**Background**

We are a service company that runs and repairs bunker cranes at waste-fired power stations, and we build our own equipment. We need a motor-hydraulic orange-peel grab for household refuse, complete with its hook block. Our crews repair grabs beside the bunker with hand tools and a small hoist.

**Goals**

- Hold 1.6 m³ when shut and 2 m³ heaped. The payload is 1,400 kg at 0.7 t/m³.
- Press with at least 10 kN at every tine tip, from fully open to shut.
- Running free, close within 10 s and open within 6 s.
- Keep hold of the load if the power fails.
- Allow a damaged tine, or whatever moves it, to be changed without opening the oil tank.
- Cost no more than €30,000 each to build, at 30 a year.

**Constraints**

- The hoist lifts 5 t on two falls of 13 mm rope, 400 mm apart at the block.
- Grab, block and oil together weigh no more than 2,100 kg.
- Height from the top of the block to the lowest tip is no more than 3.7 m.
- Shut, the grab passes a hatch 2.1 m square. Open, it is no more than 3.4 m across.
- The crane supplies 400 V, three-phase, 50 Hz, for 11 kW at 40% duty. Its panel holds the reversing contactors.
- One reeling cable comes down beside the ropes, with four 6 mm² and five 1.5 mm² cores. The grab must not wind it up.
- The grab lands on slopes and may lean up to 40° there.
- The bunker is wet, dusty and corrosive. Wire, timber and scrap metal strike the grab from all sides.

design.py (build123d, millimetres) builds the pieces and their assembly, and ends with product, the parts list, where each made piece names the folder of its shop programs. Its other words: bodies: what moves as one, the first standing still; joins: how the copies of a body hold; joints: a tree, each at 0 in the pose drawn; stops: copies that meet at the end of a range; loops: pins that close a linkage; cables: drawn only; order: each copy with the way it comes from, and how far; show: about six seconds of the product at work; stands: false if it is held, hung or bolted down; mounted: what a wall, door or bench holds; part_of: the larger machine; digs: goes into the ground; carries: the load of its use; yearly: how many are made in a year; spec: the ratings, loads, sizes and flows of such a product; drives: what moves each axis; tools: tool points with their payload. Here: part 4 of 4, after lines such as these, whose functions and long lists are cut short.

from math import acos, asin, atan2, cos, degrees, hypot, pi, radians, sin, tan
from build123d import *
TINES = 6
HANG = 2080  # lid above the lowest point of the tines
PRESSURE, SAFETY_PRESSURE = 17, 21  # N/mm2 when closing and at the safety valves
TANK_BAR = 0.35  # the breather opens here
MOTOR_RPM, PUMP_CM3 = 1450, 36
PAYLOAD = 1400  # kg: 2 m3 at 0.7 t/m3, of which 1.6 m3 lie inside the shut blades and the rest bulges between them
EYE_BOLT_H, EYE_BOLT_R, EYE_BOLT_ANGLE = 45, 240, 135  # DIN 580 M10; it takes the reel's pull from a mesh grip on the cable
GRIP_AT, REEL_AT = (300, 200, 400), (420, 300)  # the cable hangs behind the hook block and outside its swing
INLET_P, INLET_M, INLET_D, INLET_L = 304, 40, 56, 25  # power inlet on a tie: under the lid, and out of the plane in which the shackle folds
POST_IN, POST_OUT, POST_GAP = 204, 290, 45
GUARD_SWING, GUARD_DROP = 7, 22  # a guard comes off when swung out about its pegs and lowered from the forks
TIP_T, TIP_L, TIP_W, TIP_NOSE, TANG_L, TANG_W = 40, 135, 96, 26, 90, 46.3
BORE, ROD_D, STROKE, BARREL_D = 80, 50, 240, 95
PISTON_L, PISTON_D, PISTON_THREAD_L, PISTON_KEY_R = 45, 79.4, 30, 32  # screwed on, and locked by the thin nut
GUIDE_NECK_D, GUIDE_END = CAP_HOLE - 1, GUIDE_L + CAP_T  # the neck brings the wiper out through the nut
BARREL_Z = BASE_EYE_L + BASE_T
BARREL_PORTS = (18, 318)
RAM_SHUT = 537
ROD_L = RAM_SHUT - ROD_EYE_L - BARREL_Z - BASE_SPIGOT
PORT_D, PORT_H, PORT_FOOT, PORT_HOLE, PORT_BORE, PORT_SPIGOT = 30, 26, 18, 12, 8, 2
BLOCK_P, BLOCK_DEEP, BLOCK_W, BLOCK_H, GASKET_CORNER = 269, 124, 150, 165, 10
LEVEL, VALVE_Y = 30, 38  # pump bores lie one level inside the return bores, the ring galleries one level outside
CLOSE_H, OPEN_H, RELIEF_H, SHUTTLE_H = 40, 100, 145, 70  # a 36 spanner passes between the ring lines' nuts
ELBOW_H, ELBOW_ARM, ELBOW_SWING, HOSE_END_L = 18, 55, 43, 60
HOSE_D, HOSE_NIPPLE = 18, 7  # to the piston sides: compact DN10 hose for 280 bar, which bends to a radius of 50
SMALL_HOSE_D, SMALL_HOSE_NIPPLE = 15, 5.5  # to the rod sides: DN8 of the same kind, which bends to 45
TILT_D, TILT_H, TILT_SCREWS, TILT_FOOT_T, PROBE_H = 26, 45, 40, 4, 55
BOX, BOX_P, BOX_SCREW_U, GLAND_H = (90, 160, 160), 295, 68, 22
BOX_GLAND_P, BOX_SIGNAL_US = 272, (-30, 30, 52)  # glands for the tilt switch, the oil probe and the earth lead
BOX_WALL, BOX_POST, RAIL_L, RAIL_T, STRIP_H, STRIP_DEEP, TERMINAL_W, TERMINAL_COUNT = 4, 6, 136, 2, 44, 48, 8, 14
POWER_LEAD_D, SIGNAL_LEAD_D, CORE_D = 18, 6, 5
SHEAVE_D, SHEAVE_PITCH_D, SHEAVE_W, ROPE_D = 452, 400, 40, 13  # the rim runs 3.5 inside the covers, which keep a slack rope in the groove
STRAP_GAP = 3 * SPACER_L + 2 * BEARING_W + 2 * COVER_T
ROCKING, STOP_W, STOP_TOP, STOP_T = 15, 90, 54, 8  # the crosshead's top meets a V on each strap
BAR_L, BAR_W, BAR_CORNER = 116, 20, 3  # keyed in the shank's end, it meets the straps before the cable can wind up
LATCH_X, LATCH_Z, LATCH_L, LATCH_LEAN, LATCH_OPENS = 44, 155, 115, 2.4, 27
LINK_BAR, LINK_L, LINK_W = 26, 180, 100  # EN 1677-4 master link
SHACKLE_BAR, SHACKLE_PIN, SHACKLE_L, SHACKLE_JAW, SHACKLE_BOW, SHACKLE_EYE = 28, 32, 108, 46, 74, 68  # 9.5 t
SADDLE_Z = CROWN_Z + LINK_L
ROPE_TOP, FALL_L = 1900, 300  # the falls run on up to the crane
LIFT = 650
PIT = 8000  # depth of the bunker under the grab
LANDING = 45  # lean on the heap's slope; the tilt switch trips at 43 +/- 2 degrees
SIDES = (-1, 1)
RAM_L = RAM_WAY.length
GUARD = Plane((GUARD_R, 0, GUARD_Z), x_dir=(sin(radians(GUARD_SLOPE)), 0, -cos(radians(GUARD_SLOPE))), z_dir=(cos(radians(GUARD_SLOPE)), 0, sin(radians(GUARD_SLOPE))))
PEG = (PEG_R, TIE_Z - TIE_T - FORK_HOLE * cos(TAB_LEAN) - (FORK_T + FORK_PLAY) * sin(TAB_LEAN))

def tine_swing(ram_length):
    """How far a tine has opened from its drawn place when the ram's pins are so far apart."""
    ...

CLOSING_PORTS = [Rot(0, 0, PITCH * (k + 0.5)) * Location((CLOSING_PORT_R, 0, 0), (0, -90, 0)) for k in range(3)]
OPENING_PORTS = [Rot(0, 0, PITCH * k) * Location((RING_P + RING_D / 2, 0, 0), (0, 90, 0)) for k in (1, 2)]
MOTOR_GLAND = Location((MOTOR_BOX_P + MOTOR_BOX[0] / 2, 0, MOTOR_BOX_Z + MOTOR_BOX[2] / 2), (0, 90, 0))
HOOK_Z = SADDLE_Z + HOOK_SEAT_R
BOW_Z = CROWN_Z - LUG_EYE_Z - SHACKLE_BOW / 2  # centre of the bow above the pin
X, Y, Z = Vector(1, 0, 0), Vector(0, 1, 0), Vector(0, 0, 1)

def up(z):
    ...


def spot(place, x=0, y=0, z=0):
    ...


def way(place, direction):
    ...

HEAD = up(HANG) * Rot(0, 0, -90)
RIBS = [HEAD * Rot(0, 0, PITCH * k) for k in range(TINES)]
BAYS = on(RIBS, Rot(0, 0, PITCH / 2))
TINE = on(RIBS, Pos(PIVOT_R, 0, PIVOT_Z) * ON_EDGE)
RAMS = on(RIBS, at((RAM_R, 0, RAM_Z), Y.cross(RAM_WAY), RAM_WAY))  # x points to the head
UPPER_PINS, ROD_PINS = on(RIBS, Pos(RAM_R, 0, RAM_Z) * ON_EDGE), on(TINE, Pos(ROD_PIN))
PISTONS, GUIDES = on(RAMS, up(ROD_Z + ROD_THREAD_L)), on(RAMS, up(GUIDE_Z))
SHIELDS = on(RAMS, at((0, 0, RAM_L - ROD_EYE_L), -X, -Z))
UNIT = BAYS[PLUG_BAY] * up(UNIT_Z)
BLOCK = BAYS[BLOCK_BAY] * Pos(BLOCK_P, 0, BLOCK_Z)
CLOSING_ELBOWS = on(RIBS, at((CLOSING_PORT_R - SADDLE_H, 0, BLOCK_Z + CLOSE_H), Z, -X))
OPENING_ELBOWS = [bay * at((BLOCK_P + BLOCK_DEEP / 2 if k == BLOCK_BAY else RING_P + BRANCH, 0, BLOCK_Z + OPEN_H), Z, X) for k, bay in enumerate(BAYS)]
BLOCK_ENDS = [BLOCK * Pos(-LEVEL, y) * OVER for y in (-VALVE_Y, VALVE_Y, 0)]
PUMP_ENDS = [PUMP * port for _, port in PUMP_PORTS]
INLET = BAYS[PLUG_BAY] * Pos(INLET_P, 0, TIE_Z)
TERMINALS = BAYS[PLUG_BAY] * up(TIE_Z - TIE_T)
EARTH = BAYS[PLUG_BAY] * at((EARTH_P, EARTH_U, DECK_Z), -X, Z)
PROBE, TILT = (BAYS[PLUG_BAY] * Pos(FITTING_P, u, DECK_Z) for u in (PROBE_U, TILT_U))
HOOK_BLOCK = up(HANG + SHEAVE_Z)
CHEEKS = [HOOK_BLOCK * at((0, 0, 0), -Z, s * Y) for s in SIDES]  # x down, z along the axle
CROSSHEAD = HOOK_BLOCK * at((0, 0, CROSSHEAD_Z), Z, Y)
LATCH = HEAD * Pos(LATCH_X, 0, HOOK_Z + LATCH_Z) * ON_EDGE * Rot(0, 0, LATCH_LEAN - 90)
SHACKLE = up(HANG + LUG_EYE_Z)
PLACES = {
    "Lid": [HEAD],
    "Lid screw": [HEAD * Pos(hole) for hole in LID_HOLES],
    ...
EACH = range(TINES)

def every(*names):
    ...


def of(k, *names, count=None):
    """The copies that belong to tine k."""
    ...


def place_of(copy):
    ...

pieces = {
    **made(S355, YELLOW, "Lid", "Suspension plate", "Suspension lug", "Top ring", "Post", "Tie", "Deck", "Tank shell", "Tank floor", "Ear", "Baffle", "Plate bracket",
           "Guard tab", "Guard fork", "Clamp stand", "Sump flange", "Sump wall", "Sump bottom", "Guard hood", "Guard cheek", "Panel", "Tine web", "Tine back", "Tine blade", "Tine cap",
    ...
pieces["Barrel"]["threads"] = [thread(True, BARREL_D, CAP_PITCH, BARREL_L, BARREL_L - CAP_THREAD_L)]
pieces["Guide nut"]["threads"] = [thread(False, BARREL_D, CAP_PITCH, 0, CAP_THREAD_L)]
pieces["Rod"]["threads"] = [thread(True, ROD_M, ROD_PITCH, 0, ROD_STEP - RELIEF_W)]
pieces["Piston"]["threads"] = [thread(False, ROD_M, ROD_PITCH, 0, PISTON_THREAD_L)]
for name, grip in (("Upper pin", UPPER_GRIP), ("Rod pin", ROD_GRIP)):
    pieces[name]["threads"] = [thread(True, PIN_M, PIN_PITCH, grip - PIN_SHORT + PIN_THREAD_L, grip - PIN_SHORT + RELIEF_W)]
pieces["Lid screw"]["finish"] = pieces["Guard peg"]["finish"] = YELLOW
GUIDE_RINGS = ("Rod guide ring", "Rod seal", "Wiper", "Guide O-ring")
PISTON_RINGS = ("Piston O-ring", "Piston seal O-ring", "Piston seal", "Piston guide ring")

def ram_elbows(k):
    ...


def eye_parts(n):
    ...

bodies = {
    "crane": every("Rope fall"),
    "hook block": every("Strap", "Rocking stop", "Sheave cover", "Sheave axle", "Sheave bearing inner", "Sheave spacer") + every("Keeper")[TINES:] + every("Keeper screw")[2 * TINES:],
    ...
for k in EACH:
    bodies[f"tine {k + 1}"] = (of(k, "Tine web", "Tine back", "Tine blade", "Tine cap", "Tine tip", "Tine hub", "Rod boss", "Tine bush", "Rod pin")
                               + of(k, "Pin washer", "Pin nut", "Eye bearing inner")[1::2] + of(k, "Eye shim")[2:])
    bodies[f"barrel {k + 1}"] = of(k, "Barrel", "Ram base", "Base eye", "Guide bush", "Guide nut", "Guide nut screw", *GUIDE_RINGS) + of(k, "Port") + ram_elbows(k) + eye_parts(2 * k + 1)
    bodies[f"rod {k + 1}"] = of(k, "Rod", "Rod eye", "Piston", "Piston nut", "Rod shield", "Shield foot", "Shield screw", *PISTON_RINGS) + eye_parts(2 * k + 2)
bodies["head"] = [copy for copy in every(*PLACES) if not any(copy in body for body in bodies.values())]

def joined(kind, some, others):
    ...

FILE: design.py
def paired(kind, some, others):
    return [[a, b, kind] for a, b in zip(some, others)]


LINE_PORTS = {f"{kind} line-{n + 1}": of(n, f"{kind} port", count=len(ports)) for kind, ports in (("Closing", CLOSING_PORTS), ("Opening", OPENING_PORTS)) for n in range(2)}

# Every screw is set with medium thread locker, and the bushes are bonded with retaining adhesive.
# A tie's lower seam stops 20 short of the post's neck, whose cut edge is dressed smooth.
# Plates are MAG welded, oil-tight round the tank and the spines, and ports TIG welded; the beads are not drawn
joins = [
    *joined("weld", every("Tank floor"), every("Tank shell", "Ear", "Baffle")),
    *joined("weld", every("Tank shell"), every("Deck", "Plate bracket", "Ear")),
    *joined("weld", every("Deck"), every("Ear", "Post", "Clamp stand")),
    *joined("weld", every("Top ring"), every("Post")),
    *joined("weld", every("Sump wall"), every("Sump flange", "Sump bottom")),
    ["Suspension plate-1", "Suspension lug-1", "weld"],
    *[join for line, ports in LINE_PORTS.items() for join in joined("weld", [line], ports)],
    *paired("crimp", LINE_PORTS, every("Tube union")),  # here and at tee and cross a nut drives a cutting ring into the tube, and can be undone
    *joined("crimp", every("Closing line"), every("Tube tee")),
    *joined("crimp", every("Opening line"), every("Tube cross")),
    *joined("press", every("Sheave"), every("Sheave bearing outer")),
    *paired("weld", every("Strap"), every("Rocking stop")),
    ["Hook nut pin-1", "Hook nut-1", "press"],  # a slit spring pin, drawn as closed by its hole
    ["Latch collar-1", "Hook-1", "clamp"],
    ["Master link-1", "Shackle bow-1", "linked"],
]
for k in EACH:
    joins += [
        *joined("weld", of(k, "Tie"), [of(k, "Post")[1], of((k + 1) % TINES, "Post")[0], of(k, "Guard fork")[1], of((k + 1) % TINES, "Guard fork")[0]]),
        *joined("weld", every("Deck"), of(k, "Guard tab")),
        *joined("weld", of(k, "Guard hood"), of(k, "Guard cheek")),
        *paired("weld", of(k, "Guard cheek"), of(k, "Guard peg")[::-1]),
        *joined("weld", of(k, "Tine web"), of(k, "Tine blade", "Tine back", "Tine cap", "Tine hub", "Tine tip")),
        *joined("weld", of(k, "Tine tip", "Tine cap"), of(k, "Tine blade", "Tine back")),
        *paired("weld", of(k, "Tine web"), of(k, "Rod boss")),
        *joined("glue", of(k, "Tine hub"), of(k, "Tine bush")),
        *joined("weld", of(k, "Barrel"), of(k, "Ram base", "Port")),
        *joined("press", of(k, "Guide bush"), of(k, "Rod seal")),  # folded into a closed groove, which it fills 0.5 tight
        *joined("press", of(k, "Piston"), of(k, "Piston seal O-ring")),  # stretched into a closed groove, under the slide ring
        *paired("weld", of(k, "Ram base", "Rod", "Rod shield"), of(k, "Base eye", "Rod eye", "Shield foot")),
    ]

PISTON_AREA = pi / 4 * BORE**2
RAM_SPEED = 1000 * PUMP_CM3 * MOTOR_RPM / 60 / (TINES * PISTON_AREA)
RAM_RANGE = [RAM_SHUT - RAM_L, RAM_SHUT + STROKE - RAM_L]
TINE_RANGE = [tine_swing(RAM_SHUT + STROKE), tine_swing(RAM_SHUT)]
BAR_END = Vector(BAR_L / 2 - BAR_CORNER, BAR_W / 2 - BAR_CORNER)
SWIVEL = degrees(asin((STRAP_GAP / 2 - BAR_CORNER) / BAR_END.length) - atan2(BAR_END.Y, BAR_END.X))
joints = [
    # The block hangs in two falls; the crane's winch and brake drive and hold it, and the rope turns the sheave
    {"name": "hoist", "type": "cord", "on": "crane", "moves": "hook block", "at": [-SHEAVE_PITCH_D / 2, 0, HANG + ROPE_TOP], "axis": -Z, "range": [-LIFT, PIT], "hosted": True, "holds_by": "load"},
    {"name": "sheave", "type": "hinge", "on": "hook block", "moves": "sheave", "at": spot(HOOK_BLOCK), "axis": Y},
    {"name": "crosshead", "type": "hinge", "on": "hook block", "moves": "crosshead", "at": spot(CROSSHEAD), "axis": Y, "range": [-ROCKING, ROCKING], "holds_by": "load"},
    {"name": "thrust balls", "type": "hinge", "on": "crosshead", "moves": "thrust balls", "at": spot(CROSSHEAD), "axis": Z},
    {"name": "swivel", "type": "hinge", "on": "crosshead", "moves": "hook", "at": spot(CROSSHEAD), "axis": Z, "range": [-SWIVEL, SWIVEL]},
    {"name": "latch", "type": "hinge", "on": "hook", "moves": "latch", "at": spot(LATCH), "axis": way(LATCH, -Z), "range": [0, LATCH_OPENS],
     "holds_by": every("Latch collar", "Latch flap")},  # its own spring shuts it against the hook's horn
    {"name": "link", "type": "hinge", "on": "hook", "moves": "link", "at": spot(HEAD, z=SADDLE_Z + LINK_BAR / 2), "axis": X, "range": [-LANDING, LANDING], "slack": True, "holds_by": "load"},
    {"name": "shackle", "type": "hinge", "on": "link", "moves": "head", "at": spot(SHACKLE), "axis": Y, "range": [-LANDING, LANDING], "holds_by": "load"},
    {"name": "motor", "type": "hinge", "on": "head", "moves": "rotor", "at": spot(UNIT), "axis": Z},
]
loops = []
stops = [{"joint": joint, "at": s * angle, "between": pair} for s in SIDES
         for joint, angle, pair in (("swivel", SWIVEL, ["Swivel bar-1", "Strap-1"]), ("crosshead", ROCKING, ["Crosshead-1", "Rocking stop-1"]))]
drives = [{"joint": "motor", "by": ["Motor housing-1", "Motor rotor-1"], "rated": 72, "peak": 180, "speed": MOTOR_RPM * 6}]
for k in EACH:
    tine, barrel, rod, ram, axis = f"tine {k + 1}", f"barrel {k + 1}", f"rod {k + 1}", f"ram {k + 1}", way(TINE[k], Z)
    joints += [
        {"name": tine, "type": "hinge", "on": "head", "moves": tine, "at": spot(TINE[k]), "axis": axis, "range": TINE_RANGE},
        {"name": barrel, "type": "hinge", "on": "head", "moves": barrel, "at": spot(RAMS[k]), "axis": axis},
        {"name": ram, "type": "slide", "on": barrel, "moves": rod, "at": spot(GUIDES[k]), "axis": way(RAMS[k], Z), "range": RAM_RANGE},
    ]
    loops.append({"between": [rod, tine], "at": spot(ROD_PINS[k]), "axis": axis})
    stops += [{"joint": ram, "at": RAM_RANGE[0], "between": of(k, "Rod", "Ram base")},
              {"joint": ram, "at": RAM_RANGE[1], "between": of(k, "Piston", "Guide bush")}]
    # Rated as it closes; it opens with 37 kN at 47 mm/s, and above 115 bar the pump gives up speed to stay within 11 kW
    drives.append({"joint": ram, "by": of(k, "Barrel", "Rod"), "rated": round(PRESSURE * PISTON_AREA, -3), "peak": round(SAFETY_PRESSURE * PISTON_AREA, -3), "speed": round(RAM_SPEED)})


def end(body, place, point, heading):
    return [body, spot(place, *point), way(place, Vector(heading).normalized())]


def cable(d, finish, *through):
    return {"d": d, "finish": finish, "through": list(through)}


GRIP = end("head", up(HANG), GRIP_AT, (-1, 0, -5))
LANYARD = spot(PLACES["Eye bolt"][0], z=EYE_BOLT_H) - GRIP[1]
UNDER_BOX, UNDER_STRIP = -BOX[2] - GLAND_H, -(BOX[2] + STRIP_H) / 2


def from_strip(u):
    """From a terminal down through its gland."""
    return [end("head", TERMINALS, (BOX_GLAND_P, u, z), -Z) for z in (UNDER_STRIP, UNDER_BOX)]


# 400 V, three-phase, 21 A: from the crane's breaker and two reversing contactors by the reeling cable (4 x 6 + 5 x 1.5 mm2), plug, inlet and terminal box to the motor.
# 24 V, 0.1 A: from the crane's fused panel by two signal cores; one core each brings back the oil probe, the tilt switch and the motor's thermal protector.
# Earth: to the motor, and by a lead of its own to the frame. The crane's stop button drops both contactors; the stop valves then lock the tines.
cables = [
    cable(ROPE_D, "dark grey steel", end("crane", up(HANG), (-SHEAVE_PITCH_D / 2, 0, ROPE_TOP), -Z),
          *[end("hook block", HOOK_BLOCK * Rot(0, -turn, 0), (-SHEAVE_PITCH_D / 2, 0, 0), -Z) for turn in range(0, 181, 30)],
          end("crane", up(HANG), (SHEAVE_PITCH_D / 2, 0, ROPE_TOP), Z)),
    cable(22, "black rubber", end("crane", up(HANG), (*REEL_AT, ROPE_TOP + FALL_L), (-1, -1, -16)), GRIP, end("head", PLACES["Power plug"][0], (0, 0, 58), -Z)),
    cable(4, "steel", *[end("head", Location(), GRIP[1] + LANYARD * share, LANYARD) for share in (0, 1)]),  # the mesh grip's lanyard
    *[cable(CORE_D, f"{colour} rubber", end("head", INLET, (0, (n - 2) * (CORE_D + 1), -INLET_L), -Z), end("head", TERMINALS, (BOX_P, (n - 1.5) * TERMINAL_W, UNDER_STRIP + STRIP_H), -Z))
      for n, colour in enumerate(("white", "brown", "black", "grey", "green"))],
    cable(POWER_LEAD_D, "black rubber", *from_strip(0), end("head", UNIT * MOTOR_GLAND, (0, 0, GLAND_H), -Z)),
    *[cable(SIGNAL_LEAD_D, f"{colour} rubber", *from_strip(u), end("head", place, point, -Z))
      for u, (colour, place, point) in zip(BOX_SIGNAL_US, (("grey", TILT, (0, 0, TILT_H)), ("grey", PROBE, (0, 0, PROBE_H)), ("green", EARTH, (0, 14, GLAND_H))))],
    *[cable(d, "black rubber NBR", end("head", pump, (0, 0, HOSE_END_L), Z), end("head", block, (0, 0, HOSE_END_L), -Z)) for d, pump, block in zip((24, 24, 12), PUMP_ENDS, BLOCK_ENDS)],
]
ELBOW_END = (ELBOW_ARM, 0, ELBOW_H)
for k in EACH:  # every hose has slack to shorten by 4% under pressure
    piston_side, rod_side = (end(f"barrel {k + 1}", place_of(elbow), ELBOW_END, X) for elbow in ram_elbows(k))
    cables += [cable(HOSE_D, "black rubber NBR", piston_side, end("head", RIBS[k], (POST_OUT + 12, 0, -350), -Z), end("head", CLOSING_ELBOWS[k], ELBOW_END, -X)),
               cable(SMALL_HOSE_D, "black rubber NBR", rod_side, end("head", BAYS[k], (329, -103, -368), (0.1, 0.4, 1)), end("head", BAYS[k], (342, -51, -329), (0.2, 1, 0)),
                     end("head", OPENING_ELBOWS[k], ELBOW_END, -X))]


def put(copies, direction, travel):
    """One step a copy, each coming in from that direction of its own frame."""
    return [{"put": [copy], "from": way(place_of(copy), direction), "travel": travel} for copy in copies]


def led(copies, *moves):
    """One step a copy, each by several moves in its own frame, from its place outward."""
    return [{"put": [copy], "path": [way(place_of(copy), move) for move in moves]} for copy in copies]


def together(copies, direction, travel):
    return [{"put": copies, "from": way(place_of(copies[0]), direction), "travel": travel}]


def group(name, first, steps, direction=None, travel=None, **how):
    """Built aside from its first copies, then brought in."""
    return [{"group": name, "steps": [{"put": first}, *steps]}, {"put": [f"@{name}"], **(how or {"from": direction, "travel": travel})}]


def eye_steps(n):
    outer, first, second, nipple = eye_parts(n)
    return put([first], Z, 30) + together([outer, f"Eye bearing inner-{n}"], -Z, 50) + put([second, nipple], Z, 30)


def ram_steps(k):
    back = way(RAMS[k], -Z)
    rod = (put(of(k, "Rod eye"), -X, 40) + eye_steps(2 * k + 2)
           + put(of(k, "Guide nut"), -Z, ROD_L)
           + group(f"guide {k + 1}", of(k, "Guide bush"), put(of(k, *GUIDE_RINGS), -Z, GUIDE_END + 10), back, ROD_L)
           + group(f"piston {k + 1}", of(k, "Piston"), put(of(k, *PISTON_RINGS), -Z, PISTON_L + 10), back, 100) + put(of(k, "Piston nut"), Z, 40))
    return (put(of(k, "Ram base"), -Z, 40) + put(of(k, "Base eye"), -X, 40) + put(of(k, "Port"), Z, 30) + eye_steps(2 * k + 1)
            + group(f"rod set {k + 1}", of(k, "Rod"), rod, -back, 200) + put(ram_elbows(k) + of(k, "Guide nut screw"), Z, 30)
            + group(f"shield {k + 1}", of(k, "Shield foot"), put(of(k, "Rod shield"), X, 40), way(SHIELDS[k], X), 80)
            + [step for s, screw in zip(SIDES, of(k, "Shield screw")) for step in led([screw], Z * 20, (-15, s * 30, 0), (-60, s * 60, 0))])


def tine_steps(k):
    return (put(of(k, "Tine tip"), Z, 50) + put(of(k, "Tine web"), X, 800) + put(of(k, "Tine hub", "Rod boss"), Z, 150)
            + put(of(k, "Tine cap", "Tine back"), X, 900) + put(of(k, "Tine bush"), -Z, 80))


def line_steps(n):
    closing, opening = f"Closing line-{n}", f"Opening line-{n}"
    return (put(LINE_PORTS[closing], Z, 30) + group(f"upper line {n}", [opening], put(LINE_PORTS[opening], Z, 30), Z, 60)
            + put(of(n - 1, "Tube clamp", count=8), Z, 30))


def strap_steps(n):
    return group(f"strap {n}", [f"Strap-{n}"], put([f"Rocking stop-{n}"], Z, 20), way(CHEEKS[n - 1], Z), 100)


def pin_steps(pin, n):
    return put(of(n - 1, "Eye shim", count=2), X, 120) + put(pin, -Z, 170) + put([f"Pin washer-{n}", f"Pin nut-{n}"], Z, 25)


frame_steps = (put(every("Baffle"), Y, 50) + put(every("Tank shell"), Z, 200) + put(every("Ear"), X, 150) + put(every("Plate bracket"), X, 120) + put(every("Deck"), Z, 50)
               + put(every("Clamp stand", "Post"), Y, 50) + put(every("Tie"), X, 150) + put(every("Top ring"), Z, 50) + put(every("Guard tab", "Guard fork"), Y, 40))
pump_steps = (put(every("Pump hub"), Z, 70) + put(["Set screw-2"], Z, 40) + put(every("Coupling spider"), Z, 40)
              + put(every("Suction valve") + ["Main hose end-1", "Main hose end-2", "Pilot hose end-1"], Z, 30))
unit_steps = (put(every("Motor hub"), Z, 70) + put(["Set screw-1"], Z, 40) + put(every("Unit plate"), -Z, 160) + put(every("Motor screw"), Z, 40)
              + put(every("Unit O-ring", "Bell O-ring", "Bell housing", "Pump O-ring"), -Z, 160) + put(every("Bell screw"), Z, 50)
              + group("pump", every("Pump housing", "Pump shaft"), pump_steps, -Z, 120) + put(every("Pump screw"), Z, 50))
block_steps = put(every("Check valve", "Stop valve", "Relief valve", "Shuttle valve", "Tube union") + ["Main hose end-3", "Main hose end-4", "Pilot hose end-2"], Z, 100)
sheave_steps = (together(["Sheave bearing outer-1", "Sheave bearing inner-1"], Z, 40) + put(["Sheave spacer-3"], -Z, 60) + together(["Sheave bearing outer-2", "Sheave bearing inner-2"], Z, 40)
                + put(every("Sheave axle"), Z, 150) + put(["Sheave spacer-1", "Sheave spacer-2"], Z, 100) + put(every("Sheave cover"), -Z, 100) + strap_steps(1))
link_steps = [{"put": every("Master link"), "turn": {"at": spot(SHACKLE, z=BOW_Z), "axis": X, "angle": 90}, "path": [Y * (LINK_BAR - SHACKLE_BOW) / 2, -Z * 200]}]
latch_steps = (group("link set", every("Shackle bow"), link_steps, turn={"at": spot(HEAD, z=HOOK_Z), "axis": X, "angle": -145}, path=[Vector(0, -170, 240)])
               + together(every("Latch collar", "Latch flap"), Z, 280) + put(every("Latch screw"), Z, 25))
crosshead_steps = (together(every("Thrust housing washer", "Thrust balls", "Thrust shaft washer"), Z, 30) + group("hook with link", every("Hook"), latch_steps, -Z, 150)
                   + group("nut with ring", every("Hook nut"), put(every("Hook nut O-ring"), -Z, 20), Z, 130)
                   + put(every("Hook nut pin", "Swivel bar", "Swivel bar screw", "Crosshead nipple"), Z, 90))
hook_steps = (sheave_steps + group("hook set", every("Crosshead"), crosshead_steps, Y, 150) + strap_steps(2) + put(every("Shaft circlip"), Z, 50)
              + put(every("Keeper")[TINES:], X, 20) + put(every("Keeper screw")[2 * TINES:], Z, 40))

order = [
    {"put": every("Tank floor")}, *frame_steps,
    *led(every("Drop pipe"), Z * 20, X * -BLOCK_P, Z * 300),
    *group("power unit", every("Motor housing", "Motor cowl", "Motor rotor"), unit_steps, Z, 920), *put(every("Unit washer", "Unit screw"), Z, 60),
    *put(every("Block gasket"), Z, 30), *group("valve block", every("Control block"), block_steps, path=[Z * 90, way(BLOCK, X) * 300]),
    *led(every("Block screw"), Z * 185, X * 300), *put(every("Return filter"), Z, 30),
    *led(every("Breather", "Oil probe", "Tilt switch", "Tilt switch screw"), Z * 205, X * 300), *put(every("Earth lug", "Earth screw"), Z, 30),
    *group("ring half 1", ["Closing line-1"], line_steps(1), path=[way(BLOCK, move) for move in (Y * 16, Z * 32, Y * 400)]), *put(every("Tube tee", "Tube cross"), -Z, 20),
    *group("ring half 2", ["Closing line-2"], line_steps(2), path=[way(BLOCK, move) for move in (Y * -16, Z * 32, Y * -400)]), *put(every("Clamp screw"), Z, 60),
    *led(every("Hose elbow")[TINES:], Z * 16, X * 120, Z * -300), *put(every("Small hose elbow")[TINES:] + every("Gauge point"), Z, 100),
    *group("sump", every("Sump flange"), put(every("Sump wall", "Sump bottom"), -Z, 40) + put(every("Screw plug", "Sump O-ring"), Z, 20), -Z, 100), *put(every("Sump screw"), Z, 40),
    *put(every("Terminal box"), X, 200), *put(every("Box screw"), Z, 30),
]
for k in EACH:
    order += [*group(f"ram set {k + 1}", of(k, "Barrel"), ram_steps(k), way(RIBS[k], X), 300), *pin_steps(of(k, "Upper pin"), 2 * k + 1)]
for k in EACH:
    order += [*group(f"tine set {k + 1}", of(k, "Tine blade"), tine_steps(k), path=[way(TINE[k], (50, -110, 0)), way(TINE[k], (600, -300, 0))]),
              *put(of(k, "Tine pin"), Z, 200), *led(of(k, "Keeper"), Y * 85, X * 400), *led(of(k, "Keeper screw"), Z * 36, X * 400),
              *put(of(k, "Pin nipple"), Z, 26), *pin_steps(of(k, "Rod pin"), 2 * k + 2)]
for k in EACH:
    swing = {"at": spot(RIBS[k], PEG[0], 0, PEG[1]), "axis": way(RIBS[k], -Y), "angle": GUARD_SWING}
    order += group(f"guard {k + 1}", of(k, "Guard hood"), put(of(k, "Guard cheek"), Y, 40) + put(of(k, "Guard peg"), Z, 30),
                   turn=swing, path=[Z * -GUARD_DROP, way(RIBS[k], X) * 60, way(RIBS[k], GUARD.z_dir) * 300])
order += [
    *put(every("Guard washer", "Guard screw"), Z, 35), *led(every("Power inlet"), Z * 30, X * 150), *put(every("Inlet nut"), Z, 30),
    *put(every("Terminal strip", "Rail screw", "Box lid", "Box lid screw"), Z, 100),
    *put(every("Panel"), X, 300), *put(every("Cover washer", "Panel screw", "Panel shoulder screw"), Z, 25),
    *group("suspension", every("Suspension plate"), put(every("Suspension lug"), X, 170), Z, 60),
    *put(every("Suspension screw"), Z, 60), *put(every("Lid"), Z, 250), *put(every("Lid screw", "Eye bolt"), Z, 40), *led(every("Power plug"), Z * 17, X * 150),
    *group("hook and block", every("Sheave"), hook_steps, Z, 120), *put(every("Shackle pin"), Z, 150), *put(every("Shackle nut", "Rope fall"), Z, 40),
    *put(every("Split pin"), Y, 60),
]


def rams(travel):
    return {f"ram {k + 1}": travel for k in EACH}


def hoist(down):
    return {"hoist": down, "sheave": degrees(2 * down / SHEAVE_PITCH_D)}


def oil(bar, start, stop):
    return {"of": "hydraulic oil", "bar": bar, "in": start, "out": stop, "bore": PORT_BORE - 2}


product = {
    "name": "Motor-hydraulic orange-peel grab, six tines, 1.6 m3 shut and 2 m3 heaped, with hook block",
    "yearly": 30,
    "part_of": "overhead crane of a waste bunker",
    "stands": False,
    "mounted": every("Rope fall"),
    "digs": every("Tine tip", "Tine blade", "Tine web", "Tine back"),
    "pieces": pieces,
    "bodies": bodies,
    "joins": joins,
    "joints": joints,
    "loops": loops,
    "stops": stops,
    "drives": drives,
    "tools": [{"on": tip, "at": spot(place_of(tip), TIP_L), "payload_kg": PAYLOAD / TINES} for tip in every("Tine tip")],
    "carries": [{"on": every("Tine blade"), "newtons": round(PAYLOAD * 9.81)}],
    "cables": cables,
    "order": order,
    "show": [
        {"move": {**hoist(-LIFT), **rams(RAM_RANGE[0]), "motor": -1440}, "seconds": 1.5},
        {"move": hoist(0), "seconds": 1},
        {"move": {**rams(RAM_RANGE[1]), "motor": 720}, "seconds": 2},
        {"move": {**hoist(-LIFT), "swivel": 30}, "seconds": 1},
        {"move": {**rams(RAM_RANGE[0]), "motor": -720}, "seconds": 1.5},
    ],
    "spec": {"grams": 1850000, "volts": 400, "watts": 11000,
             "loads": [{"in": "Barrel-1", "bar": 10 * PRESSURE}, {"in": "Closing line-1", "bar": 10 * PRESSURE}, {"in": "Unit plate-1", "bar": TANK_BAR}],
             "flows": [oil(10 * PRESSURE, spot(BLOCK, LEVEL, 0, CLOSE_H), spot(CLOSING_ELBOWS[0], ELBOW_ARM - 2, 0, ELBOW_H)),
                       oil(10 * PRESSURE, spot(PLACES["Hose elbow"][0], ELBOW_ARM - 2, 0, ELBOW_H), spot(RAMS[0], z=BARREL_Z + BARREL_PORTS[0]))]},
}
